**Background**

Owners of 50 cc scooters wear out the rear unit of the belt drive: the driven pulley with its centrifugal clutch and bell. Dealers want a complete replacement that bolts straight on. We make scooter drive spares in volume and expect to sell 100,000 a year.

**Goals**

- Change gear by itself. The belt's outer edge runs at 95 mm diameter or more in low gear, and that diameter falls by a factor of at least 1.5 towards high gear.
- Grip the belt harder when the load rises, without squeezing it that hard all the time.
- Leave the wheel free at idle, start to drive between 1,200 and 2,200 pulley rpm, and carry 10 N m by 2,500 rpm.
- Cost no more than €18 to make.
- Weigh no more than 2.0 kg.

**Constraints**

- Belt: 17 to 18 mm wide, flanks at 28° included. Its centre in low gear lies 31 ± 0.5 mm behind the gearbox shaft's shoulder.
- Shaft: a hardened, ground 17 mm journal runs 42 mm back from the shoulder. In front the shaft is 12 mm, with a spline of 22 teeth, module 0.5, from 6 mm out. The shaft nut seats 26 mm out.
- Room: 130 mm diameter, from 48 mm behind the shoulder to 30 mm in front.
- Bells are also sold singly, so the working bore is the trade's 107.0 to 107.2 mm.
- Dealers strip the unit with the 39 mm socket they own.
- Top speed is 8,500 rpm. The belt can push 500 N on half of either pulley face.
- The belt case is hot and dusty. No grease may reach the belt or the clutch's friction faces in 10,000 km.
- Our milling machines have three axes and an indexing head. Assembly is by hand in simple fixtures, with no shimming or selected fits.

---

## What the belt and shaft settle

The 28° belt asks for two cones of 14°. I make both sheaves 118 mm across, with their flat centres 1.5 mm apart when closed. The gap at the rim's corner is then 18.9 mm. A 17 mm belt rides (18.9 − 17)/(2 tan 14°) = 3.8 mm inside it, at 110 mm diameter; an 18 mm belt runs at 114 mm.

A factor of 1.5 needs about 9.5 mm of opening. I take 12 mm, which lowers the belt by 12/(2 tan 14°) = 24 mm, to 62 and 66 mm diameter.

A needle bearing, 17 × 25 × 18 mm, runs on the journal. The belt's centre moves 6 mm but stays within the needles' length. A 6901 ball bearing at the shoulder holds the unit endwise.

Load cases:
- 10 N m, half through each sheave
- 500 N on half a rim
- about 1,000 N outward on each shoe pivot at 8,500 rpm (estimate, to be tested)

## Fitting a clutch round a spring

| Choice | Taken | Alternative, and why it loses |
|---|---|---|
| Shoes | Around the main spring | In front of it: 16.5 mm of shoe height turns 26.3 mm in front of the shoulder into 43; the limit is 30 |
| Sheaves | Pressed 2.5 mm steel on turned sleeves | Cast iron, 5 mm thick: about 0.15 kg more each, so 2.1 kg in all |
| Belt grip | Spring plus torque cam | Spring alone: about 430 N on the belt at all times |
| Cam followers | 8 mm rollers | Bare 4.9 mm pins: they slide, at 700 MPa instead of 550 |
| Shoe direction | Tip runs ahead of its pivot | Tip trails: 2.5 times less torque at a friction of 0.4 |
| Drive plate | Centre raised 4.5 mm | Flat at rim height: the cam sleeve hits it. Flat at centre height: pivot stress rises from 226 to 319 MPa |

## Making load clamp the belt

The movable sheave is welded to a cam sleeve, which slides on the fixed sheave's inner sleeve. Three rollers on the inner sleeve run in helical slots with a lead of 144 mm. The sheave's 5 N m gives 5 × 2π/0.144 = 218 N of closing thrust before friction. The slots slant 39° from the axis, and their ends stop the travel both ways.

Each roller carries 5/0.01875/cos 39°/3 = 115 N along a 3.5 mm line, about 550 MPa. If one takes everything, it sees 950 MPa.

The main spring has 3.8 mm wire, 57 mm outside diameter, 3.5 active coils and 95 mm free length. Its rate is 80,000 × 3.8⁴/(8 × 53.2³ × 3.5) = 4.0 N/mm. That gives 216 N at 40.4 mm closed and 264 N at 28.4 mm open. With one dead coil at each end it goes solid at about 21 mm.

## Shoes that pull themselves on

Three shoes swing 3.2° to the bell. New linings clear it by about 1.2 mm at the heel and 2.1 mm at the tip. They touch first at 65° from the pivot. There the bell's push has a lever of 38.5 sin 65° = 34.9 mm and its drag one of 53.5 − 38.5 cos 65° = 37.2 mm. Drag therefore helps the shoe outward, by 1.7 times at a friction of 0.4. It would wedge only above 34.9/37.2 = 0.94, or about 0.8 once bedded in (estimate).

Zinc gives the shoe about 2.5 times the weight of aluminium in the same room. Each shoe spring is stretched 3.1 mm at 21 N/mm, so it pulls with 65 N. I estimate that the clutch bites at 1,430 rpm, or 1,600 with the dampers' drag. Rubber sleeves on pins in the plate are the shoes' rest stops and damp chatter.

## Overhung pivots

The 1,000 N acts at the middle of the shoe's boss, 10.95 mm below the plate. If the pin's collar took no share, its 7.9 mm section at the plate would see 10,950/48.4 = 226 MPa. Pins held at one end need only a washer and a clip each, and no second plate.

Two flats on the sleeve drive the plate. An M28 × 1 nut, 39 mm across flats, clamps it at 55 N m.

## Grease in, dust out

Two lip seals close the sliding bore. A third, 17 × 25 × 3 mm, sits behind the needle bearing in the same bore and runs on the journal; without it the needles' grease could reach the belt. Two O-rings under a drawn collar close the slots from outside. The collar also traps the loose guide pins and seats the spring, so it replaces three fastenings.

## Pieces and processes

Welding comes before nitrocarburising. At 570 °C with no quench, the thin sheaves and the bell keep their shape; the fits are ground afterwards.

| Pieces | Material | Process and what it asks |
|---|---|---|
| Sheaves | DC01, 2.5 mm | Press, pierce, weld; shallow cone, no undercut, one tool for both |
| Inner and cam sleeves | 16MnCr5 forgings | Turn, drill or mill; a flange that leaves the turning tool a way to the O-ring groove; slots wider than the cutter, so that three axes and an indexer can finish each flank |
| Bell drum | S355, 3 mm | Draw, pierce, weld to hub, bore; 0.7 mm stock a side |
| Bell hub | 16MnCr5 | Cold forge, broach; through spline |
| Drive plate | S355, 3.2 mm | Press, pierce; holes wider than the sheet's thickness |
| Pivot and damper pins | C10C | Cold head, rivet; a shoulder to rivet against |
| Guide pins, rollers | 16MnCr5 | Head, case-harden, grind; plain cylinders |
| Shoes | Zinc | Die cast, ream; draft and cored pockets |
| Linings | Phenolic (bakelite) friction compound | Hot press, bond; chamfered end |
| Seal and spring collars | DC01, 0.8 and 0.6 mm | Deep draw; even wall |
| Springs | Spring steel | Coil, stress relieve |
| Thin nut | S235 | Blank, thread, zinc plate |
| Dampers | NBR | Mould; plain sleeve |

Bearings, snap ring, oil seals, O-rings, washers and E-clips are bought. The snap ring has no lugs, so the shaft's 17 mm shoulder passes through it.

## Putting it together

1. Weld the sheaves and bell to their sleeves and hub, grind the sheaves' seams flush, bore the drum, nitrocarburise, and grind the fits.
2. Fit the ball bearing, snap ring, needle bearing and its back seal.
3. Put seals and O-rings on the cam sleeve and slide it over the inner sleeve.
4. Insert rollers and guide pins, grease them, and slide on the seal collar.
5. Rivet the plate's pins; add dampers, lined shoes with their springs, washers and clips.
6. Stack main spring, spring collar and clutch, compress them in a fixture, and tighten the nut.
7. Fit the bell on the scooter.

## Check against the brief

| Target | Verdict |
|---|---|
| Low gear 95 mm or more; factor 1.5 | Met: 110 mm; 1.7 at worst |
| Grip rises with load | Met by calculation: 218 N added at 10 N m, before friction |
| Free at idle; bite at 1,200 to 2,200 rpm | To be tested; estimate 1,430 to 1,600 |
| 10 N m by 2,500 rpm | To be tested; estimate 12 to 14 N m at 2,400, at a friction of 0.4 |
| €18 | Not costed, and must be before release; pressed sheaves, die-cast shoes and the collar's three jobs serve it, but the sleeves' forged flanges take some of that back |
| 2.0 kg | Met by calculation: about 1.84 kg; the sleeves' flanges replace the sheaves' middles and add only 0.04 kg |
| Room | Met: 118 mm of 130; 43.5 mm of 48 behind, 26.3 of 30 in front |
| Belt line 31 ± 0.5 mm | 31.25 mm as drawn; not shown until the tolerances of bearing seat, flange and sheaves are summed against the 0.25 mm left |
| Shaft fit | Met: 17 and 12 mm bearings, 22-tooth spline, nut seat 26 mm out |
| Bell bore | Met at the lower limit: 107.0 mm, if the tolerance runs only upward |
| 39 mm socket | Met: 39 mm across the nut's flats |
| 8,500 rpm; 500 N on a sheave | To be tested; the sheaves' welds see 82 MPa at most, against about 100 for two million swings only, by the estimate below |
| No grease out in 10,000 km | To be tested; the needle bearing's back end has its own seal, but NBR stands only about 100 °C, so the case's heat must be measured |
| 100,000 a year; machine and assembly limits | Limits met by the processes chosen; the pivots' washers are all 1 mm, and nothing is selected to fit. The yearly number isn't shown: machining times must be worked out |

Weak spots that stay open:
- The 4 mm nut engages only 3.7 full threads, short of the usual four, and the flats interrupt them; their strength at 55 N m has to be worked out.
- The pivots are overhung, and soft steel runs in zinc; the 226 MPa must be checked against the headed steel's yield and fatigue strength, and the wear tested.
- The main spring's index is 14, above the comfortable 12, so its diameter will vary more; its tolerance must keep the 49.4 mm bore clear of the spring collar's 48.7 mm neck.
- The outer edge of an 18 mm belt runs just onto the rim's rounding; if the belt wears there, the cone must reach 1 mm further out, as the 2.5 mm sheet can't bend tightly enough.

One I can't accept is a weld right at the sleeves: its toes may see stress swings of 125 to 160 MPa (estimate), but a fillet's toe is good for about 100 MPa over two million swings, four hours at 8,500 rpm, and a sheave that breaks there can jam the wheel. So both sleeves have a flange that carries on the sheave's cone, and the weld lies 34 mm from the axis, where the sheet bends less. The flanges stay within the sheaves' own height and the gap under the seal collar, so the main spring loses no room.

For a flat ring pushed at 55 mm radius, the moment at its held edge is 1.05 × 55 mm × the push per mm if that edge is at 22 mm, and 0.54 × 55 mm × the push per mm at 34 mm. The swings fall to 160 × 0.54/1.05 = 82 MPa at most. In high gear the belt runs at 33 mm or less, inside the seam, and hardly bends it. The seam is a butt weld made from both sides, ground flush where the belt crosses it. Its fatigue life still needs testing before release. First the turns in low gear must be counted: 10,000 km takes far more than two million in all, and if low gear alone passes that, the sheet must be thicker.

design.py (build123d, millimetres) builds the pieces and their assembly, and ends with product, the parts list, where each made piece names the folder of its shop programs. Its other words: bodies: what moves as one, the first standing still; joins: how the copies of a body hold; joints: a tree, each at 0 in the pose drawn; after: joints that move first; loose: taken away before the rest moves; flexible: thin and springy; stops: copies that meet at the end of a range; springs: their two ends; order: each copy with the way it comes from, and how far; show: about six seconds of the product at work; part_of: the larger machine; yearly: how many are made in a year; spec: the ratings, loads, sizes and flows of such a product; turn: leaves its place by turning.

FILE: design.py
from math import atan2, cos, degrees, radians, sin, sqrt, tan

from build123d import *

# Names that end in _Z are heights above the floor, with the sheaves closed.

# Sheaves; closed, they hold a V-belt 17 to 18 wide 2 to 4 inside their rims
SHEAVE_D, SHEAVE_T, SHEAVE_H = 118, 2.5, 11.5
CONE = 14  # half of the belt groove
RIM_H, RIM_BEND, CONE_BEND = 2.8, 3.5, 10
SHEAVE_GAP, TRAVEL, TWIST = 1.5, 12, 30
SHEAVE_BORE = 68  # the sleeves' flanges fill it, so that the welds lie where the sheet bends less
FLAT_R = SHEAVE_D / 2 - (SHEAVE_H - RIM_H) / tan(radians(CONE))

# Drive plate; at the top speed of 8500 rpm each pivot pulls outward with about 1000 N
PLATE_D, PLATE_T, PLATE_Z, PLATE_EDGE = 96.5, 3.2, 54, 0.6
RAISE, RAISE_R, RAISE_BEND = 4.5, 32, 4.2
PLATE_HOLE = 7
VENTS, VENT_R, VENT_ANGLE = 6, 25, 30
TOOL_HOLE_R, TOOL_HOLE_ANGLE = 39, 26
PLATE_PLAY, PUNCH_PLAY = 0.2, 0.1  # on the flats, and in round punched holes
CLUTCH_TURN = 236  # where the first pivot stands

# Thin nut, M28 x 1 6H on 6g, tightened to 55 N m on thread-locking compound
THREAD_D, THREAD_PITCH, THREAD_CHAMFER = 28, 1, 0.6
NUT_AF, NUT_D, NUT_T, NUT_CHAMFER, NUT_TURN = 39, 42, 4, 0.5, 30
SHOULDER_Z = PLATE_Z + RAISE
NUT_Z = SHOULDER_Z + PLATE_T

# Inner sleeve
MOUTH_D, MOUTH_CHAMFER, FLATS_AF = 21, 1, 25
TOP_Z = NUT_Z + NUT_T + 0.3
THREAD_Z = NUT_Z - 1.2  # the thread runs out inside the drive plate
SLIDE_D, SLIDE_PLAY = 34, 0.05
FOOT_D, FOOT_Z, FOOT_ROOT = 31, 2, 0.8  # the foot stands out behind the flange and holds the needle bearing's seal
CLEAR_D, LEAD, LEAD_L = 24.5, 0.4, 1  # bore between the seats; lead-in for seals and bearings
NEEDLE_BORE, NEEDLE_OD, NEEDLE_L, NEEDLE_Z = 17, 25, 18, 6  # needle bearing 17 x 25 x 18
SHAFT_SEAL_Z = 2.7  # oil seal 17 x 25 x 3, behind the needle bearing in the same bore
BALL_BORE, BALL_OD, BALL_W, BALL_Z = 12, 24, 6, 43.5  # ball bearing 6901
CIRCLIP_T, CIRCLIP_GROOVE, CIRCLIP_SLOT = 1, 25, 1.1  # snap ring SB 24
CIRCLIP_W, CIRCLIP_GAP = 1.75, 4.5  # it has no lugs, so the shaft's 17 mm shoulder passes through to the 6901
NEEDLE_GRIP, BALL_GRIP = 0.025, 0.015  # N7 seats: both outer rings turn under a standing load
NEEDLE_COUNT, BALL_RING_T = 15, 1.9
RELIEF, RELIEF_W = 0.3, 1.1  # grooves at the shoulders
NEEDLE_END_Z, BALL_SEAT_Z = NEEDLE_Z + NEEDLE_L + 1, BALL_Z - 3.5

# Torque cam
CAM_D, CAM_L, CAM_Z = 43.9, 33, SHEAVE_H + SHEAVE_GAP
# Both sleeves' flanges carry on the sheaves' cone; at the rim, face and back are depths from the flat centre's belt side
FLANGE_R, FLANGE_T = (SHEAVE_BORE - PUNCH_PLAY) / 2, 3.5  # the cam sleeve's is this thick under the seal collar
FLANGE_FACE = (FLANGE_R - FLAT_R) * tan(radians(CONE))
FLANGE_BACK = FLANGE_FACE + SHEAVE_T / cos(radians(CONE))
GUIDES, GUIDE_Z = 3, 37.5
GUIDE_HOLE, GUIDE_D, GUIDE_L, GUIDE_HEAD_D, GUIDE_HEAD_H = 5, 4.9, 8.2, 6.6, 1.2
ROLLER_D, ROLLER_W, SLOT_W = 8, 3.5, 8.15  # cylindrical rollers bear along a line on the flanks of helical slots
ROLLER_R = (SLIDE_D + ROLLER_W) / 2
CAM_LEAD = TRAVEL * 360 / TWIST
SLOT_HEIGHT = GUIDE_Z - CAM_Z - TRAVEL / 2
SLOT_ENDS = [(SLOT_HEIGHT - TRAVEL / 2, TWIST / 2), (SLOT_HEIGHT + TRAVEL / 2, -TWIST / 2)]  # height and angle, open and closed
SEAL_OD, SEAL_W, SEAL_GRIP = 39, 3, 0.2  # oil seal 34 x 39 x 3, with its oversize at rim and lip
SEAL_SEAT, SEAT_CORNER = 3.3, 0.5  # depth of the seals' seats, and their eased corners
ORING_BORE, ORING_CORD, ORING_GROOVE, ORING_SLOT = 41.5, 1.5, 42, 2  # O-ring 41.5 x 1.5, squeezed by a fifth
ORING_SPAN = 24  # one on each side of the slots keeps the grease in
ORING_HEIGHTS = (SLOT_HEIGHT - ORING_SPAN / 2, SLOT_HEIGHT + ORING_SPAN / 2)

# Main spring and its collars
COLLAR_D, COLLAR_T, COLLAR_LIP, COLLAR_BEND = 61.5, 0.8, 4.5, 2.4
COLLAR_BORE, COLLAR_H = 44.4, 29
SPRING_OD, SPRING_WIRE = 57, 3.8
SPRING_COILS, SPRING_FREE = 3.5, 95
CUP_D, CUP_NECK, CUP_T, CUP_H, CUP_BEND = 57, 48.7, 0.6, 20, 1.6  # spring collar; the seal collar's end is always inside it
# the seal collar's outer bend beds in the back of the cam sleeve's flange, which carries on the sheave's cone
COLLAR_Z = (CAM_Z + SHEAVE_T + (COLLAR_D / 2 - COLLAR_BEND - FLAT_R + SHEAVE_T * tan(radians(CONE / 2))) * tan(radians(CONE))
            + COLLAR_BEND / cos(radians(CONE)) - COLLAR_BEND)
SPRING_Z, SPRING_TOP_Z = COLLAR_Z + COLLAR_T, SHOULDER_Z - CUP_T
SPRING_L = SPRING_TOP_Z - SPRING_Z

# Shoes; angles count from the shoe's own pivot, in the direction of running
SHOES, SHOE_R, SHOE_H, SHOE_Z = 3, 49, 16.5, 36.5
PIVOT_R, BOSS_R, BOSS_H, STEP_ANGLE, TIP_ANGLE = 38.5, 7, 13.1, 12.5, 118
PIVOT_HOLE, PIVOT_MOUTH, DRAFT, CORE_DRAFT = 8, 9.2, 1, 2
NEST_R = 8  # the tip reaches round the next shoe's boss
CORE_R, CORE_ANGLES = (36, 43), (11, 67)  # pocket that keeps the walls even
WEB_T, BRIDGE, ROOM_R, ROOM_H, ROOM_ANGLE = 3, 3.5, 43.8, 10.5, 100  # webs for the hooks, room for the spring
HOOK_HOLE, TAIL_W, ANCHOR, TAIL = 4, 10, (40, 50), (37.5, -18)  # spring holes as radius and angle
LINING_H, LINING_HEIGHT, LINING_ANGLES, LINING_CHAMFER = 15, 1.3, (30, 108), 5
# The lining's face has nearly the bell's radius, and meets it first near its own middle, where it can't wedge
FACE_R, TOUCH_ANGLE, SWING = 53.2, 65, 3.2
LINING_DRAFT = 0.1
PULL_OD, PULL_WIRE, PULL_COILS, PULL_FREE = 8.4, 1.6, 10, 29.5  # shoe springs: the clutch bites at about 1500 rpm

# Pins in the drive plate
PIVOT_HEAD_D, PIVOT_HEAD_H, PIVOT_COLLAR_D, PIVOT_COLLAR_H = 11.5, 1, 14, 4
PIVOT_D, PIVOT_L, PIVOT_ROOT = 7.9, 20.7, 0.8
WASHER_D, WASHER_T = 14, 1  # shim ring DIN 988 8 x 14 x 1
CLIP_GROOVE, CLIP_D, CLIP_T, CLIP_SLOT = 6, 12, 0.7, 0.75  # E-clip DIN 6799 6
CLIP_Z = SHOE_Z - WASHER_T - CLIP_SLOT
POST_R, POST_ANGLE, POST_HEAD_D, POST_HEAD_H = 40.5, 96, 6, 0.5
POST_D, POST_SPIGOT = 5.5, 4
DAMPER_D, DAMPER_BORE, DAMPER_L = 9.5, 5.2, 4.8  # stretched on its pin and squeezed in its groove, it drags on the shoe
GROOVE_W, GROOVE_DEPTH, GROOVE_RUN = 9, 4.5, 12

# Bell; heights count from its rim
BELL_BORE, BELL_D, BELL_T, BELL_H = 107, 111.6, 3, 33
BELL_CHAMFER = 0.8
BAND_H, BAND_CHAMFER, BAND_LAP = 18, 0.3, 1  # the friction face, bored true to the spline, reaches past the linings both ways
BELL_SKIN = [(0, BELL_H), (21.5, BELL_H), (41.6, 28.5), (43.4, 29.6), (BELL_D / 2, 23), (BELL_D / 2, 0)]
BELL_BENDS = [20, 0.5, 3.2, 5.5]
CREASE_W, CREASE_DEPTH, IRONED_H, IRONED_STEP = 0.8, 0.3, 18.5, 0.15  # the line round the dome, and the end of the ironed wall
BELL_HOLES, BELL_HOLE_D, BELL_HOLE_R, BELL_HOLE_EDGE = 6, 15, 29.3, 0.5
SEAT_D, SEAT_DEPTH = 25, 0.3  # for the shaft nut
MARKS, MARK_D, MARK_R, MARK_DEPTH, MARK_ANGLE = 3, 7.5, 47.5, 0.2, 90
TEETH, SPLINE_MINOR, SPLINE_MAJOR, SPLINE_MOUTH = 22, 11, 12.2, 13.8  # for a gearbox shaft with 22 teeth of module 0.5
HUB_D, HUB_SPIGOT, HUB_NOSE, HUB_ENTRY = 19.5, 17, 15.5, 12.6  # the nose leads the shaft in and bears on the 6901's inner ring
BELL_Z = SHOE_Z + LINING_HEIGHT - BAND_LAP  # the rim, once the bell is put on
HUB_L = BELL_Z + BELL_H - SEAT_DEPTH - BALL_Z - BALL_W
LEAN, LEAN_TOWARD, BELL_TURN = 36.5, -35, 15

UP = (Align.CENTER, Align.CENTER, Align.MIN)
DOWN = (Align.CENTER, Align.CENTER, Align.MAX)


def polar(radius, angle):
    return Vector(radius * cos(radians(angle)), radius * sin(radians(angle)))


def sector(inner, outer, start, end):
    with BuildSketch() as sketch:
        with BuildLine():
            a, b = (CenterArc((0, 0), r, start, end - start) for r in (inner, outer))
            Line(a @ 0, b @ 0)
            Line(a @ 1, b @ 1)
        make_face()
    return sketch.sketch


def pressing(skin, bends, thickness):
    """A round sheet pressing: skin is its upper face from the middle outward, bends the radii at its corners."""
    with BuildPart() as shell:
        with BuildSketch(Plane.XZ):
            with BuildLine():
                FilletPolyline(*skin, radius=bends)
                offset(amount=thickness, side=Side.RIGHT)
            make_face()
        revolve(axis=Axis.Z)
    return shell.part


SHEAVE_SKIN = [(0, SHEAVE_H), (FLAT_R, SHEAVE_H), (SHEAVE_D / 2, RIM_H), (SHEAVE_D / 2, 0)]
SHEAVE_BENDS = [CONE_BEND, RIM_BEND]
PLATE_SKIN = [(0, RAISE + PLATE_T), (RAISE_R - 0.5, RAISE + PLATE_T), (RAISE_R + 0.5, PLATE_T), (PLATE_D / 2, PLATE_T)]
PLATE_BENDS = [RAISE_BEND, 1]
COLLAR_SKIN = [(COLLAR_BORE / 2 + COLLAR_T, COLLAR_H), (COLLAR_BORE / 2 + COLLAR_T, COLLAR_T),
               (COLLAR_D / 2 - COLLAR_T, COLLAR_T), (COLLAR_D / 2 - COLLAR_T, COLLAR_LIP)]
COLLAR_BENDS = [COLLAR_BEND - COLLAR_T] * 2
CUP_SKIN = [(CUP_NECK / 2, CUP_H), (CUP_NECK / 2, CUP_T), (CUP_D / 2, CUP_T)]


def make_sheave():
    with BuildPart() as sheave:
        add(pressing(SHEAVE_SKIN, SHEAVE_BENDS, SHEAVE_T))
        Hole(SHEAVE_BORE / 2)
    return sheave.part


def make_fixed_sheave():
    return make_sheave()


def make_movable_sheave():
    return make_sheave()


# Grooves in the sleeves: diameter, lower edge, width
THREAD_RELIEF = (THREAD_D - 2 * RELIEF, SHOULDER_Z, RELIEF_W)
BORE_GROOVES = [(CIRCLIP_GROOVE, BALL_Z - CIRCLIP_SLOT, CIRCLIP_SLOT), (BALL_OD + 2 * RELIEF, BALL_Z + BALL_W - RELIEF_W, RELIEF_W)]
CAM_GROOVES = [(ORING_GROOVE, z - ORING_SLOT / 2, ORING_SLOT) for z in ORING_HEIGHTS]


def sleeve_outside(stock=0):
    """The inner sleeve's outline as radius and height, from the threaded end down; stock stays on what is ground."""
    slide, thread, foot = (SLIDE_D - SLIDE_PLAY) / 2 + stock, THREAD_D / 2, FOOT_D / 2
    return [(thread - THREAD_CHAMFER, TOP_Z), (thread, TOP_Z - THREAD_CHAMFER), (thread, SHOULDER_Z), (slide - stock - LEAD, SHOULDER_Z),
            (slide, SHOULDER_Z - LEAD_L), (slide, SHEAVE_H + FOOT_ROOT - stock), (slide - stock + FOOT_ROOT, SHEAVE_H),
            (FLAT_R, SHEAVE_H), (FLANGE_R, SHEAVE_H - FLANGE_FACE), (FLANGE_R, SHEAVE_H - FLANGE_BACK),
            (foot, SHEAVE_H - FLANGE_BACK), (foot, FOOT_Z + LEAD), (foot - LEAD, FOOT_Z)]


def sleeve_inside(stock=0):
    """Its bore, from the foot up."""
    needle, ball, clear = (NEEDLE_OD - NEEDLE_GRIP) / 2 - stock, (BALL_OD - BALL_GRIP) / 2 - stock, CLEAR_D / 2
    return [(NEEDLE_OD / 2 + LEAD, FOOT_Z), (needle, FOOT_Z + LEAD_L), (needle, NEEDLE_END_Z), (clear, NEEDLE_END_Z + LEAD_L),
            (clear, BALL_SEAT_Z - LEAD_L), (ball, BALL_SEAT_Z), (ball, BALL_Z + BALL_W), (MOUTH_D / 2, BALL_Z + BALL_W),
            (MOUTH_D / 2, TOP_Z - MOUTH_CHAMFER), (MOUTH_D / 2 + MOUTH_CHAMFER, TOP_Z)]


def make_inner_sleeve():
    with BuildPart() as sleeve:
        with BuildSketch(Plane.XZ):
            Polygon(*sleeve_outside(), *sleeve_inside(), align=None)
        revolve(axis=Axis.Z)
        d, z, width = THREAD_RELIEF
        with Locations((0, 0, z)):
            add(ring(SLIDE_D, d, width), mode=Mode.SUBTRACT)
        for d, z, width in BORE_GROOVES:
            with Locations((0, 0, z)):
                Cylinder(d / 2, width, align=UP, mode=Mode.SUBTRACT)
        with BuildSketch(Plane.XY.offset(SHOULDER_Z)):  # two flats drive the plate
            Circle(SLIDE_D / 2)
            Rectangle(SLIDE_D, FLATS_AF, mode=Mode.SUBTRACT)
        extrude(amount=TOP_Z - SHOULDER_Z, mode=Mode.SUBTRACT)
        with Locations((0, 0, GUIDE_Z)), PolarLocations(0, GUIDES):
            Cylinder(GUIDE_HOLE / 2, SLIDE_D, rotation=(0, 90, 0), align=UP, mode=Mode.SUBTRACT)
    return sleeve.part


def cam_outside():
    """The cam sleeve's outline, from its top down."""
    bend = FLANGE_R - (FLANGE_BACK - FLANGE_T) / tan(radians(CONE))
    return [(CAM_D / 2 - LEAD, CAM_L), (CAM_D / 2, CAM_L - LEAD_L), (CAM_D / 2, FLANGE_T + FOOT_ROOT), (CAM_D / 2 + FOOT_ROOT, FLANGE_T),
            (bend, FLANGE_T), (FLANGE_R, FLANGE_BACK), (FLANGE_R, FLANGE_FACE), (FLAT_R, 0)]


def cam_inside(stock=0):
    """Its bore with a seat for an oil seal in each end, from the foot up."""
    seat, slide = SEAL_OD / 2 - stock, SLIDE_D / 2 - stock
    end = [(SEAL_OD / 2 + 0.2, 0), (seat, 0.5), (seat, SEAL_SEAT - SEAT_CORNER), (seat - SEAT_CORNER, SEAL_SEAT),
           (SLIDE_D / 2 + 0.3, SEAL_SEAT), (slide, SEAL_SEAT + 0.4)]
    return end + [(r, CAM_L - z) for r, z in reversed(end)]


def cam_track():
    """A slot between its round ends: a left-hand helix, so that the belt's drag closes the sheaves."""
    with BuildPart() as track:
        with BuildLine():
            helix = Helix(CAM_LEAD, TRAVEL, ROLLER_R, lefthand=True)
        with BuildSketch(Plane(helix @ 0, x_dir=(1, 0, 0), z_dir=helix % 0)):
            Rectangle(CAM_D - SLIDE_D, SLOT_W)
        sweep(is_frenet=True)
    return track.part


def make_cam_sleeve():
    track = cam_track()
    with BuildPart() as cam:
        with BuildSketch(Plane.XZ):
            Polygon(*cam_outside(), *cam_inside(), align=None)
        revolve(axis=Axis.Z)
        for d, z, width in CAM_GROOVES:
            with Locations((0, 0, z)):
                add(ring(2 * CAM_D, d, width), mode=Mode.SUBTRACT)
        z, angle = SLOT_ENDS[0]
        with Locations((0, 0, z)), PolarLocations(0, GUIDES, angle):
            add(track, mode=Mode.SUBTRACT)
        for z, angle in SLOT_ENDS:
            with Locations((0, 0, z)), PolarLocations(0, GUIDES, angle):
                Cylinder(SLOT_W / 2, CAM_D, rotation=(0, 90, 0), align=UP, mode=Mode.SUBTRACT)
    return cam.part


def make_guide_pin():
    with BuildPart() as pin:
        Cylinder(GUIDE_HEAD_D / 2, GUIDE_HEAD_H, align=UP)
        Cylinder(GUIDE_D / 2, GUIDE_L, align=DOWN)
        fillet([pin.edges().sort_by(Axis.Z)[i] for i in (0, -1)], 0.4)
    return pin.part


def make_roller():
    with BuildPart() as roller:
        Cylinder(ROLLER_D / 2, ROLLER_W)
        Hole(GUIDE_HOLE / 2)
    return roller.part


def make_seal_collar():
    return pressing(COLLAR_SKIN, COLLAR_BENDS, COLLAR_T)


def make_spring_collar():
    return pressing(CUP_SKIN, [CUP_BEND], CUP_T)


def ring(outer, bore, length):
    with BuildPart() as tube:
        Cylinder(outer / 2, length, align=UP)
        Hole(bore / 2)
    return tube.part


def make_main_spring():
    return ring(SPRING_OD, SPRING_OD - 2 * SPRING_WIRE, SPRING_L)


# Holes in the drive plate: diameter, radius, first angle, count
PLATE_HOLES = [(PLATE_HOLE, VENT_R, VENT_ANGLE, VENTS), (PLATE_HOLE, TOOL_HOLE_R, TOOL_HOLE_ANGLE, SHOES),
               (PIVOT_D + PUNCH_PLAY, PIVOT_R, 0, SHOES), (POST_SPIGOT + PUNCH_PLAY, POST_R, POST_ANGLE, SHOES)]


def make_drive_plate():
    with BuildPart() as plate:
        add(pressing(PLATE_SKIN, PLATE_BENDS, PLATE_T))
        fillet(plate.edges().filter_by(GeomType.CIRCLE).group_by(SortBy.RADIUS)[-1].sort_by(Axis.Z)[-1], PLATE_EDGE)
        with BuildSketch():
            Circle((THREAD_D + PUNCH_PLAY) / 2)
            Rectangle(PLATE_D, FLATS_AF + PLATE_PLAY, mode=Mode.INTERSECT)
            for d, radius, angle, count in PLATE_HOLES:
                with PolarLocations(radius, count, angle):
                    Circle(d / 2)
        extrude(amount=RAISE + PLATE_T, mode=Mode.SUBTRACT)
    return plate.part


def make_thin_nut():
    with BuildPart() as nut:
        Cylinder(NUT_D / 2, NUT_T, align=UP)
        chamfer(nut.edges().sort_by(Axis.Z)[-1], NUT_CHAMFER)
        with BuildSketch():
            RegularPolygon(NUT_AF / 2, 6, major_radius=False)
        extrude(amount=NUT_T, mode=Mode.INTERSECT)
        Hole(THREAD_D / 2)
    return nut.part


def rivet_tail(spigot, head_d, head_h, riveted):
    """The end of a pin that passes through the drive plate: as riveted, or straight with the same volume."""
    with BuildPart() as tail:
        Cylinder(spigot / 2, PLATE_T, align=UP)
        with Locations((0, 0, PLATE_T)):
            Cylinder(head_d / 2, head_h, align=UP)
        fillet(tail.edges().sort_by(Axis.Z)[-1], 0.7 * head_h)
    return tail.part if riveted else Cylinder(spigot / 2, tail.part.volume / Circle(spigot / 2).area, align=UP)


def make_pivot_pin(riveted=True):
    tail = rivet_tail(PIVOT_D, PIVOT_HEAD_D, PIVOT_HEAD_H, riveted)
    with BuildPart() as pin:
        Cylinder(PIVOT_COLLAR_D / 2, PIVOT_COLLAR_H, align=DOWN)
        Cylinder(PIVOT_D / 2, PIVOT_L, align=DOWN)
        fillet(pin.edges().filter_by(GeomType.CIRCLE).group_by(Axis.Z)[1].sort_by(SortBy.RADIUS)[0], PIVOT_ROOT)
        chamfer(pin.edges().sort_by(Axis.Z)[0], 0.4)
        with Locations((0, 0, CLIP_Z - PLATE_Z)):
            add(ring(PIVOT_COLLAR_D, CLIP_GROOVE, CLIP_SLOT), mode=Mode.SUBTRACT)
        add(tail)
    return pin.part


def make_damper_pin(riveted=True):
    tail = rivet_tail(POST_SPIGOT, POST_HEAD_D, POST_HEAD_H, riveted)
    with BuildPart() as pin:
        Cylinder(POST_D / 2, DAMPER_L, align=DOWN)
        chamfer(pin.edges().sort_by(Axis.Z)[0], 0.4)
        add(tail)
    return pin.part


def make_damper():
    return ring(DAMPER_D, DAMPER_BORE, DAMPER_L)


# A shoe spring runs from the anchor hole of one shoe to the tail hole of the next
PITCH = 360 / SHOES
PIVOT, POST = polar(PIVOT_R, 0), polar(POST_R, POST_ANGLE)
GROOVE_WAY = (POST - PIVOT).normalized().rotate(Axis.Z, 90)
PULL_WAY = (polar(TAIL[0], TAIL[1] + PITCH) - polar(*ANCHOR)).normalized()
HOOK_IN = HOOK_HOLE / 2 - 0.8 * PULL_WIRE  # where the wire beds in its hole
PULL_FROM = polar(*ANCHOR) + PULL_WAY * HOOK_IN + Vector(0, 0, WEB_T / 2)

PULL_L = (polar(TAIL[0], TAIL[1] + PITCH) - polar(*ANCHOR)).length - 2 * HOOK_IN
FACE_CENTRE = PIVOT + (polar(BELL_BORE / 2 - FACE_R, TOUCH_ANGLE) - PIVOT).rotate(Axis.Z, SWING)  # with the shoe at rest


def shoe_room():
    """The room under a shoe's tip, for its spring and the next shoe's tail."""
    web_end = Plane(polar(*ANCHOR) + PULL_WAY * (HOOK_HOLE / 2 + BRIDGE), x_dir=PULL_WAY, z_dir=(0, 0, 1)).location
    with BuildPart() as room:
        with BuildSketch() as plan:
            with BuildLine():
                wall = CenterArc((0, 0), ROOM_R, ANCHOR[1], ROOM_ANGLE - ANCHOR[1])
                flare = TangentArc(wall @ 1, polar(PIVOT_R + NEST_R - 0.5, PITCH), tangent=wall % 1)
                Polyline(flare @ 1, polar(PIVOT_R / 2, PITCH), polar(PIVOT_R / 2, 0), wall @ 0)
            make_face()
            with Locations(web_end):
                Rectangle(2 * SHOE_R, 2 * SHOE_R, align=(Align.MAX, Align.CENTER), mode=Mode.SUBTRACT)
            fillet(plan.vertices().sort_by_distance(polar(ROOM_R, CORE_ANGLES[1]))[0], 1)
        extrude(amount=ROOM_H, taper=CORE_DRAFT)
        fillet(room.faces().sort_by(Axis.Z)[-1].edges().filter_by(GeomType.CIRCLE), 0.5)
    return room.part


def cored(plan, floor, corner=0):
    """A pocket that opens with draft from its floor to the shoe's top."""
    with BuildPart() as pocket:
        extrude(Pos(0, 0, floor) * plan, SHOE_H - floor, dir=(0, 0, 1))
        draft(pocket.faces().sort_by(Axis.Z)[1:-1], Plane.XY.offset(floor), -CORE_DRAFT)
        if corner:
            fillet(pocket.faces().sort_by(Axis.Z)[0].edges(), corner)
    return pocket.part

def shoe_pockets():
    """What is cored from the plate's side: the weight pocket, the damper's groove and the step for the pivot's collar."""
    with BuildSketch() as weight:
        add(sector(*CORE_R, *CORE_ANGLES))
        fillet(weight.vertices(), 2.5)
    with BuildSketch() as groove:  # along the damper's path, and open, so that a worn shoe still reaches the bell
        SlotCenterPoint(POST + GROOVE_WAY * GROOVE_RUN / 2, POST, GROOVE_W)
    step = sector(PIVOT_R / 2, 2 * PIVOT_R, -STEP_ANGLE, STEP_ANGLE)
    return [cored(weight.sketch, WEB_T, 0.8), cored(groove.sketch, SHOE_H - GROOVE_DEPTH, 0.5), cored(step, BOSS_H)]


def make_shoe(reamed=True):
    room, pockets = shoe_room(), shoe_pockets()
    with BuildPart() as shoe:
        with BuildSketch() as plan:
            with BuildLine():
                boss = CenterArc(PIVOT, BOSS_R, 180, 180)
                flat = Line(boss @ 1, (PIVOT_R + BOSS_R, sqrt(SHOE_R ** 2 - (PIVOT_R + BOSS_R) ** 2)))
                back = RadiusArc(flat @ 1, polar(SHOE_R, TIP_ANGLE), -SHOE_R)
                belly = CenterArc((0, 0), PIVOT_R - BOSS_R, 0, TIP_ANGLE)
                Line(back @ 1, belly @ 1)
            make_face()
            with Locations(polar(PIVOT_R, PITCH)):
                Circle(NEST_R, mode=Mode.SUBTRACT)
            fillet(plan.vertices().sort_by_distance(flat @ 1)[0], 25)
            fillet(plan.vertices().sort_by_distance(polar(PIVOT_R - BOSS_R, PITCH))[0], 2)
            fillet(plan.vertices().sort_by_distance(polar(SHOE_R, TIP_ANGLE))[:2], 0.8)
        extrude(amount=SHOE_H)
        draft(shoe.faces().sort_by(Axis.Z)[1:-1], Plane.XY, DRAFT)
        with BuildSketch():  # tail
            SlotCenterPoint((PIVOT + polar(*TAIL)) / 2, PIVOT, TAIL_W)
        extrude(amount=WEB_T, taper=DRAFT)
        add([room, *pockets], mode=Mode.SUBTRACT)
        with Locations(polar(*ANCHOR), polar(*TAIL)):
            Cone(HOOK_HOLE / 2, HOOK_HOLE / 2 + 0.1, WEB_T, align=UP, mode=Mode.SUBTRACT)
        with Locations(PIVOT):
            Cone(PIVOT_HOLE / 2 - 0.8, PIVOT_HOLE / 2 - 0.3, BOSS_H, align=UP, mode=Mode.SUBTRACT)
        if reamed:
            with Locations(PIVOT + Vector(0, 0, BOSS_H)):
                CounterSinkHole(PIVOT_HOLE / 2, PIVOT_MOUTH / 2, counter_sink_angle=90)
    return shoe.part


def make_lining():
    start, end = LINING_ANGLES
    low, high = LINING_HEIGHT, LINING_HEIGHT + LINING_H
    with BuildPart() as lining:
        with BuildSketch(Plane.XZ.rotated((0, 0, start))):  # it beds on the shoe's drafted back
            Polygon(*[(SHOE_R - z * tan(radians(DRAFT)), z) for z in (high - LINING_DRAFT, low + LINING_DRAFT)],
                    (FACE_R, low), (FACE_R, high), align=None)
        revolve(axis=Axis.Z, revolution_arc=end - start)
        with Locations(FACE_CENTRE):
            Cylinder(FACE_R, SHOE_H, align=UP, mode=Mode.INTERSECT)
        with BuildSketch():  # chamfered end
            Polygon(polar(SHOE_R - 1, start), polar(SHOE_R, start - 5), polar(FACE_R, start),
                    polar(FACE_R, start + LINING_CHAMFER), align=None)
        extrude(amount=SHOE_H, mode=Mode.SUBTRACT)
    return lining.part


def make_shoe_spring():
    """The coils as a tube, and an eye at each end that hooks through a shoe's web."""
    eye = PULL_OD - PULL_WIRE
    with BuildPart() as spring:
        with Locations((0, 0, eye - PULL_WIRE / 2)):
            add(ring(PULL_OD, PULL_OD - 2 * PULL_WIRE, PULL_L - 2 * eye + PULL_WIRE))
        with Locations((0, 0, eye / 2), (0, 0, PULL_L - eye / 2)):
            Torus(eye / 2, PULL_WIRE / 2, rotation=(90, 0, 0))
        Box(2 * PULL_OD, 2 * PULL_OD, PULL_L, align=UP, mode=Mode.INTERSECT)  # the fitted length counts to the wire's middle
    return spring.part


def bell_dents():
    """What the die leaves in the outer face: the shaft nut's seat, the crease, three marks and the line on the wall."""
    (crease_r, crease_z), (r0, z0), (r1, z1) = BELL_SKIN[2:5]
    slope = atan2(z0 - z1, r1 - r0)
    on_shoulder = Location((MARK_R, 0, z0 - (MARK_R - r0) * tan(slope)), (0, degrees(slope), 0))
    with BuildPart() as dents:
        with Locations((0, 0, BELL_H)):
            Cylinder(SEAT_D / 2, 2 * SEAT_DEPTH)
        with PolarLocations(0, MARKS, MARK_ANGLE), Locations(on_shoulder):
            Cylinder(MARK_D / 2, 2 * MARK_DEPTH)
        with Locations((0, 0, crease_z - CREASE_DEPTH)):
            add(ring(2 * crease_r + CREASE_W, 2 * crease_r - CREASE_W, BELL_T / 2))
        with Locations((0, 0, IRONED_H)):
            add(ring(BELL_D + 1, BELL_D - 2 * IRONED_STEP, z1 - IRONED_H))
    return dents.part


def make_bell_drum():
    dents = bell_dents()
    with BuildPart() as drum:
        add(pressing(BELL_SKIN, BELL_BENDS, BELL_T))
        add(dents, mode=Mode.SUBTRACT)
        Hole((HUB_SPIGOT + PUNCH_PLAY) / 2)
        with PolarLocations(BELL_HOLE_R, BELL_HOLES):
            Hole(BELL_HOLE_D / 2)
        fillet(drum.edges(Select.LAST).filter_by(GeomType.BSPLINE), BELL_HOLE_EDGE)
        Cylinder(BELL_BORE / 2, BAND_H, align=UP, mode=Mode.SUBTRACT)
        for side, size in ((0, BAND_CHAMFER), (-1, BELL_CHAMFER)):
            chamfer(drum.faces().sort_by(Axis.Z)[0].edges().sort_by(SortBy.RADIUS)[side], size)
    return drum.part


def spline_outline():
    step = 360 / TEETH
    tooth = [(SPLINE_MINOR, -0.38), (SPLINE_MAJOR, -0.12), (SPLINE_MAJOR, 0.12), (SPLINE_MINOR, 0.38)]
    return [polar(d / 2, (k + part) * step) for k in range(TEETH) for d, part in tooth]


def hub_outline():
    """The hub before its spline is cut, from the nose round to the mouth."""
    neck, cone = HUB_L - BELL_T + SEAT_DEPTH, (SPLINE_MOUTH - SPLINE_MINOR) / 2
    return [(SPLINE_MINOR / 2, (HUB_ENTRY - SPLINE_MINOR) / 2), (HUB_ENTRY / 2, 0), (HUB_NOSE / 2, 0), (HUB_D / 2, HUB_D - HUB_NOSE),
            (HUB_D / 2, neck), (HUB_SPIGOT / 2, neck), (HUB_SPIGOT / 2, HUB_L), (SPLINE_MOUTH / 2, HUB_L),
            (SPLINE_MINOR / 2, HUB_L - cone * tan(radians(30)))]


def make_bell_hub():
    with BuildPart() as hub:
        with BuildSketch(Plane.XZ):
            Polygon(*hub_outline(), align=None)
        revolve(axis=Axis.Z)
        with BuildSketch():
            Polygon(*spline_outline(), align=None)
        extrude(amount=HUB_L, mode=Mode.SUBTRACT)
    return hub.part


# Bought parts, modelled simply
def make_needle_cup():
    with BuildPart() as cup:
        Cylinder(NEEDLE_OD / 2, NEEDLE_L, align=UP)
        fillet(cup.edges().filter_by(GeomType.CIRCLE), 0.8)
        with Locations((0, 0, NEEDLE_L / 2)):
            Cylinder(NEEDLE_OD / 2 - 1, NEEDLE_L - 2, mode=Mode.SUBTRACT)
        Hole(NEEDLE_BORE / 2 + 0.6)
    return cup.part


def make_needles():
    needle = (NEEDLE_OD - NEEDLE_BORE) / 2 - 1
    middle = (NEEDLE_BORE + needle) / 2
    with BuildPart() as needles:
        with Locations((0, 0, NEEDLE_L / 2)):
            Cylinder(middle + 0.7, NEEDLE_L - 2.2)  # the cage
            Hole(middle - 0.6)
            with PolarLocations(middle, NEEDLE_COUNT):
                Cylinder(needle / 2 - 0.01, NEEDLE_L - 4)
    return needles.part


def make_inner_ring():
    return ring(BALL_BORE + 2 * BALL_RING_T, BALL_BORE, BALL_W)


def make_outer_ring():
    with BuildPart() as outer:
        add(ring(BALL_OD, BALL_OD - 2 * BALL_RING_T, BALL_W))
        with Locations((0, 0, 0.3)):
            add(ring(BALL_OD, BALL_BORE + 2 * BALL_RING_T + 0.1, BALL_W - 0.6))  # balls and seals
    return outer.part


def make_circlip():
    with BuildPart() as clip:
        with BuildSketch():
            Circle(CIRCLIP_GROOVE / 2)
            Circle(CIRCLIP_GROOVE / 2 - CIRCLIP_W, mode=Mode.SUBTRACT)
            Rectangle(CIRCLIP_GAP, CIRCLIP_GROOVE, align=(Align.CENTER, Align.MAX), mode=Mode.SUBTRACT)
        extrude(amount=CIRCLIP_T)
    return clip.part


def lip_seal(shaft, seat):
    lip, outer = (shaft - SEAL_GRIP) / 2, (seat + SEAL_GRIP) / 2
    with BuildPart() as seal:
        with BuildSketch(Plane.XZ):
            Polygon((lip + 0.6, 0), (outer, 0), (outer, SEAL_W - 0.7), (outer - 0.7, SEAL_W), (outer - 1.1, SEAL_W), (outer - 1.1, 1),
                    (lip + 1.1, 1), (lip + 0.7, 2.6), (lip, 2.4), (lip, 1.8), align=None)
        revolve(axis=Axis.Z)
    return seal.part


def make_oil_seal():
    return lip_seal(SLIDE_D - SLIDE_PLAY, SEAL_OD)


def make_shaft_seal():
    return lip_seal(NEEDLE_BORE, NEEDLE_OD)


def make_o_ring():
    with BuildPart() as o_ring:
        Torus((ORING_BORE + ORING_CORD) / 2, ORING_CORD / 2)
    return o_ring.part


def make_washer():
    return ring(WASHER_D, PIVOT_HOLE + 0.06, WASHER_T)


def make_e_clip():
    with BuildPart() as clip:
        with BuildSketch():
            Circle(CLIP_D / 2)
            Circle(CLIP_GROOVE / 2, mode=Mode.SUBTRACT)
            Rectangle(CLIP_D, 5.3, align=(Align.MIN, Align.CENTER), mode=Mode.SUBTRACT)
        extrude(amount=CLIP_T)
    return clip.part


RIM_Z = (BELL_D / 2 - BELL_CHAMFER) * sin(radians(LEAN))
REST = (PLATE_Z + PLATE_T - RIM_Z) / sin(radians(LEAN))
RIM_OUT = REST * cos(radians(LEAN)) + sqrt(((PLATE_D - PLATE_EDGE) / 2) ** 2 - (BELL_BORE / 2 + BAND_CHAMFER) ** 2 + REST ** 2)

if __name__ == "__main__":
    clutch = Rot(0, 0, CLUTCH_TURN)
    thirds = [clutch * Rot(0, 0, k * PITCH) for k in range(SHOES)]
    radial = [clutch * Rot(0, 0, k * 360 / GUIDES) * Pos(ROLLER_R, 0, GUIDE_Z) * Rot(0, 90, 0) for k in range(GUIDES)]
    bell = Rot(0, 0, LEAN_TOWARD) * Pos(RIM_OUT, 0, RIM_Z) * Rot(0, LEAN, 0) * Rot(0, 0, BELL_TURN)
    pull = Plane(PULL_FROM, x_dir=(0, 0, -1), z_dir=PULL_WAY).location
    guide_pin, roller, oil_seal, o_ring = make_guide_pin(), make_roller(), make_oil_seal(), make_o_ring()
    pivot_pin, damper_pin, damper, washer, e_clip = make_pivot_pin(), make_damper_pin(), make_damper(), make_washer(), make_e_clip()
    shoe, lining, shoe_spring = make_shoe(), make_lining(), make_shoe_spring()
    assembly = Compound(children=[
        Location() * make_fixed_sheave(),  # Fixed sheave-1
        clutch * make_inner_sleeve(),  # Inner sleeve-1
        Pos(0, 0, NEEDLE_Z) * make_needle_cup(),  # Needle bearing cup-1
        Pos(0, 0, NEEDLE_Z) * make_needles(),  # Needle bearing needles-1
        Pos(0, 0, BALL_Z) * make_outer_ring(),  # Ball bearing outer ring-1
        Pos(0, 0, BALL_Z) * make_inner_ring(),  # Ball bearing inner ring-1
        Pos(0, 0, BALL_Z - CIRCLIP_T) * make_circlip(),  # Circlip-1
        Pos(0, 0, SHAFT_SEAL_Z) * make_shaft_seal(),  # Shaft seal-1
        Pos(0, 0, CAM_Z + SHEAVE_H) * Rot(180, 0, 0) * make_movable_sheave(),  # Movable sheave-1
        clutch * Pos(0, 0, CAM_Z) * Rot(0, 0, TWIST / 2) * make_cam_sleeve(),  # Cam sleeve-1
        Pos(0, 0, CAM_Z + SEAL_SEAT - SEAL_W) * oil_seal,  # Oil seal-1
        Pos(0, 0, CAM_Z + CAM_L - SEAL_SEAT + SEAL_W) * Rot(180, 0, 0) * oil_seal,  # Oil seal-2
        *[Pos(0, 0, CAM_Z + z) * o_ring for z in ORING_HEIGHTS],  # O-ring
        *[place * roller for place in radial],  # Roller
        *[place * Pos(0, 0, ROLLER_W / 2) * guide_pin for place in radial],  # Guide pin
        Pos(0, 0, COLLAR_Z) * make_seal_collar(),  # Seal collar-1
        Pos(0, 0, SPRING_Z) * make_main_spring(),  # Main spring-1
        Pos(0, 0, SHOULDER_Z) * Rot(180, 0, 0) * make_spring_collar(),  # Spring collar-1
        clutch * Pos(0, 0, PLATE_Z) * make_drive_plate(),  # Drive plate-1
        *[place * Pos(PIVOT_R, 0, PLATE_Z) * pivot_pin for place in thirds],  # Pivot pin
        *[place * Pos(POST.X, POST.Y, PLATE_Z) * damper_pin for place in thirds],  # Damper pin
        *[place * Pos(POST.X, POST.Y, PLATE_Z - DAMPER_L) * damper for place in thirds],  # Damper
        *[place * Pos(0, 0, SHOE_Z) * shoe for place in thirds],  # Shoe
        *[place * Pos(0, 0, SHOE_Z) * lining for place in thirds],  # Lining
        *[place * Pos(0, 0, SHOE_Z) * pull * shoe_spring for place in thirds],  # Shoe spring
        *[place * Pos(PIVOT_R, 0, SHOE_Z - WASHER_T) * washer for place in thirds],  # Washer
        *[place * Pos(PIVOT_R, 0, CLIP_Z) * e_clip for place in thirds],  # E-clip
        Pos(0, 0, NUT_Z) * Rot(0, 0, NUT_TURN) * make_thin_nut(),  # Thin nut-1
        bell * make_bell_drum(),  # Bell drum-1
        bell * Pos(0, 0, BELL_H - SEAT_DEPTH - HUB_L) * make_bell_hub(),  # Bell hub-1
    ])


def made(name, material, finish, **more):
    return {name: {"folder": name.lower().replace(" ", "_"), "material": material, "finish": finish, **more}}


def thread(male, start, end):
    return [{"male": male, "d": THREAD_D, "pitch": THREAD_PITCH, "from": [0, 0, start], "to": [0, 0, end]}]


def on_shoe(k, point):
    return list(Vector(point).rotate(Axis.Z, CLUTCH_TURN + (k - 1) * PITCH) + Vector(0, 0, SHOE_Z))


def each(*names):
    return [f"{name}-{k}" for name in names for k in THREE]


def put(copies, way, travel):
    return {"put": copies, "from": list(way), "travel": travel}


THREE = range(1, SHOES + 1)
ABOVE, BELOW = (0, 0, 1), (0, 0, -1)
OUTWARD = {k: polar(1, CLUTCH_TURN + (k - 1) * PITCH) for k in THREE}
SHEET, CASE, SOFT = "steel DC01", "case-hardening steel 16MnCr5", "cold-heading steel C10C"
STRONG = "structural steel S355"
GREY = "#8c8d85 steel"  # both sheaves and the bell are nitrocarburised with their hubs; the other grey pieces are phosphated
NEEDLES = {"bought": "drawn cup needle bearing 17 x 25 x 18", "finish": "bright steel"}
LIFT = 35
RIGHT_AT = polar(RIM_OUT / 2 - (BELL_Z - RIM_Z) / 2 / tan(radians(LEAN / 2)), LEAN_TOWARD) + Vector(
    0, 0, (RIM_Z + BELL_Z) / 2 - RIM_OUT / 2 / tan(radians(LEAN / 2)))

product = {
    "name": "Scooter driven pulley with centrifugal clutch and bell",
    "yearly": 100000,
    "part_of": "scooter belt transmission",
    "pieces": {
        **made("Fixed sheave", SHEET, GREY),
        **made("Movable sheave", SHEET, GREY),
        **made("Inner sleeve", CASE, "bright steel", threads=thread(True, TOP_Z, THREAD_Z)),
        **made("Cam sleeve", CASE, GREY),
        **made("Guide pin", CASE, "bright steel"),
        **made("Roller", CASE, "bright steel"),
        **made("Seal collar", SHEET, GREY),
        **made("Main spring", "spring steel", "blackened steel"),
        **made("Spring collar", SHEET, GREY),
        **made("Drive plate", STRONG, GREY),
        **made("Pivot pin", SOFT, GREY, set=True),
        **made("Damper pin", SOFT, GREY, set=True),
        **made("Damper", "rubber NBR", "black rubber"),
        **made("Shoe", "zinc", "#92968f zinc"),
        **made("Lining", "bakelite", "#6f6e6a plastic"),
        **made("Shoe spring", "spring steel", "blackened steel"),
        **made("Thin nut", "mild steel S235", "zinc steel", threads=thread(False, NUT_T, 0)),
        **made("Bell drum", STRONG, GREY),
        **made("Bell hub", CASE, GREY),
        "Needle bearing cup": {**NEEDLES, "material": "case-hardened sheet steel", "grams": 13},
        "Needle bearing needles": {**NEEDLES, "material": "bearing steel 100Cr6", "grams": 14},
        "Ball bearing outer ring": {"bought": "BEARING 6901"},
        "Ball bearing inner ring": {"bought": "BEARING 6901"},
        "Circlip": {"bought": "bore snap ring SB 24 without lugs, groove 25 x 1.1", "material": "spring steel", "finish": "blackened steel", "grams": 1,
                    "flexible": True},
        "Oil seal": {"bought": "oil seal 34 x 39 x 3, NBR", "material": "rubber NBR", "finish": "black rubber", "grams": 2},
        "Shaft seal": {"bought": "oil seal 17 x 25 x 3, NBR", "material": "rubber NBR", "finish": "black rubber", "grams": 1.5},
        "O-ring": {"bought": "ORING 41.5x1.5", "material": "rubber NBR"},
        "Washer": {"bought": "shim ring 8 x 14 x 1, steel, DIN 988", "material": "steel", "finish": "steel", "grams": 0.8},
        "E-clip": {"bought": "DIN6799 6"},
    },
    "bodies": {
        "cage": ["Needle bearing needles-1"],
        # the rollers also turn on their pins, and the springs work between two bodies
        "pulley": ["Fixed sheave-1", "Inner sleeve-1", "Needle bearing cup-1", "Ball bearing outer ring-1", "Circlip-1", "Main spring-1",
                   "Spring collar-1", "Drive plate-1", "Thin nut-1", "Shaft seal-1",
                   *each("Roller", "Guide pin", "Pivot pin", "Damper pin", "Damper", "Washer", "E-clip", "Shoe spring")],
        "sheave": ["Movable sheave-1", "Cam sleeve-1", "Oil seal-1", "Oil seal-2", "O-ring-1", "O-ring-2", "Seal collar-1"],
        **{f"shoe {k}": [f"Shoe-{k}", f"Lining-{k}"] for k in THREE},
        "shaft": ["Ball bearing inner ring-1"],
        "bell": ["Bell drum-1", "Bell hub-1"],
    },
    "joins": [
        # a laser seam through the whole sheet all round each flange and hub, flush on the belt's side and under the shaft nut;
        # each sheave, held square in a fixture, is welded from its back too, so that no root stays open
        ["Fixed sheave-1", "Inner sleeve-1", "weld"], ["Movable sheave-1", "Cam sleeve-1", "weld"], ["Bell drum-1", "Bell hub-1", "weld"],
        ["Needle bearing cup-1", "Inner sleeve-1", "press"], ["Ball bearing outer ring-1", "Inner sleeve-1", "press"],
        ["Oil seal-1", "Cam sleeve-1", "press"], ["Oil seal-2", "Cam sleeve-1", "press"], ["Shaft seal-1", "Inner sleeve-1", "press"],
        *[[pin, "Drive plate-1", "stake"] for pin in each("Pivot pin", "Damper pin")],
        *[[f"Lining-{k}", f"Shoe-{k}", "glue"] for k in THREE],  # hot-cured phenolic adhesive
    ],

    "joints": [
        {"name": "spin", "type": "hinge", "on": "cage", "moves": "pulley", "at": [0, 0, NEEDLE_Z], "axis": ABOVE},
        {"name": "slip", "type": "hinge", "on": "pulley", "moves": "shaft", "at": [0, 0, BALL_Z], "axis": BELOW},
        {"name": "shift", "type": "screw", "on": "pulley", "moves": "sheave", "at": [0, 0, CAM_Z], "axis": BELOW,
         "pitch": -CAM_LEAD, "range": [0, TWIST]},
        # the swing of a new lining; one worn to 1 mm swings 5.4 degrees, which the shoe has room for
        *[{"name": f"swing {k}", "type": "hinge", "on": "pulley", "moves": f"shoe {k}", "at": on_shoe(k, PIVOT), "axis": BELOW,
           "range": [0, SWING], "after": {"bell.turn": LEAN}} for k in THREE],
        {"name": "bell", "type": "turn-slide", "on": "shaft", "moves": "bell", "at": list(RIGHT_AT), "axis": ABOVE,
         "about": list(polar(1, LEAN_TOWARD - 90)), "range": {"slide": [0, LIFT], "turn": [0, LEAN]}, "after": {"bell.slide": LIFT}, "loose": True},
    ],
    "stops": [
        *[{"joint": "shift", "at": end, "between": ["Cam sleeve-1", "Roller-1"]} for end in (0, TWIST)],
        *[{"joint": f"swing {k}", "at": 0, "between": [f"Shoe-{k}", f"Damper-{k}"]} for k in THREE],
        *[{"joint": f"swing {k}", "at": SWING, "between": [f"Lining-{k}", "Bell drum-1"]} for k in THREE],
    ],
    "springs": [
        {"copy": "Main spring-1", "from": ["sheave", [0, 0, SPRING_Z]], "to": ["pulley", [0, 0, SPRING_TOP_Z]]},
        *[{"copy": f"Shoe spring-{k}", "from": [f"shoe {k}", on_shoe(k, PULL_FROM)],
           "to": [f"shoe {k % SHOES + 1}", on_shoe(k, PULL_FROM + PULL_WAY * PULL_L)]} for k in THREE],
    ],

    "order": [
        {"put": ["Inner sleeve-1"]},
        put(["Fixed sheave-1"], ABOVE, 70),
        put(["Ball bearing outer ring-1", "Ball bearing inner ring-1"], BELOW, 55),
        put(["Circlip-1"], BELOW, 50),
        put(["Needle bearing cup-1", "Needle bearing needles-1"], BELOW, 30),
        put(["Shaft seal-1"], BELOW, 15),
        {"group": "sliding half", "steps": [
            {"put": ["Cam sleeve-1"]}, put(["Movable sheave-1"], BELOW, 15), put(["Oil seal-1"], BELOW, 10), put(["Oil seal-2"], ABOVE, 10),
            put(["O-ring-1"], ABOVE, 35), put(["O-ring-2"], ABOVE, 10)]},
        put(["@sliding half"], ABOVE, 60),
        *[put([f"Roller-{k}"], OUTWARD[k], 15) for k in THREE],
        *[put([f"Guide pin-{k}"], OUTWARD[k], 15) for k in THREE],
        put(["Seal collar-1"], ABOVE, 55),  # over the greased slots
        put(["Main spring-1"], ABOVE, 55),
        put(["Spring collar-1"], ABOVE, 25),
        {"group": "clutch", "steps": [
            {"put": ["Drive plate-1"]}, put(each("Pivot pin"), BELOW, 15), put(each("Damper pin"), BELOW, 10), put(each("Damper"), BELOW, 10),
            *[{"group": f"lined shoe {k}", "steps": [{"put": [f"Shoe-{k}"]}, put([f"Lining-{k}"], OUTWARD[k].rotate(Axis.Z, sum(LINING_ANGLES) / 2), 15)]}
              for k in THREE],
            {"group": "shoe set", "steps": [
                {"put": ["@lined shoe 1"]}, *[put([f"@lined shoe {k}"], OUTWARD[k].rotate(Axis.Z, 82), 40) for k in THREE[1:]],
                put(each("Shoe spring"), BELOW, 15)]},
            put(["@shoe set"], BELOW, 25),
            put(each("Washer"), BELOW, 10),
            *[put([f"E-clip-{k}"], -OUTWARD[k], 15) for k in THREE]]},  # open end outward: spinning presses them on
        put(["@clutch"], ABOVE, 40),  # a fixture holds the main spring down until the nut is on
        put(["Thin nut-1"], ABOVE, 10),
        {"group": "bell", "steps": [{"put": ["Bell drum-1"]}, put(["Bell hub-1"], -(polar(sin(radians(LEAN)), LEAN_TOWARD) + Vector(0, 0, cos(radians(LEAN)))), 35)]},
        put(["@bell"], ABOVE, 70),
    ],
    "spec": {"grams": 1840, "mates": [["Thin nut-1", "M28x1"]],
             "loads": [{"joint": "spin", "newton_metres": 10}, {"on": "Fixed sheave-1", "newtons": 500, "way": BELOW},
                       {"on": "Movable sheave-1", "newtons": 500, "way": ABOVE},
                       {"on": "Pivot pin-1", "newtons": 1000, "way": list(OUTWARD[1]), "at": on_shoe(1, PIVOT + Vector(0, 0, BOSS_H / 2))}]},
    "show": [
        {"move": {"shift": TWIST}, "seconds": 1},
        {"move": {"shift": 0}, "seconds": 0.6},
        {"move": {"bell.slide": LIFT}, "seconds": 0.4},
        {"move": {"bell.turn": LEAN}, "seconds": 0.5},
        {"move": {"bell.slide": 0}, "seconds": 0.5},
        {"move": {"spin": 180, "slip": 180}, "seconds": 1, "steady": True},
        {"move": {"spin": 360, "slip": 270, **{f"swing {k}": SWING for k in THREE}}, "seconds": 0.6, "steady": True},
        {"move": {"spin": 1080, "shift": TWIST}, "seconds": 1.8, "steady": True},
    ],
}
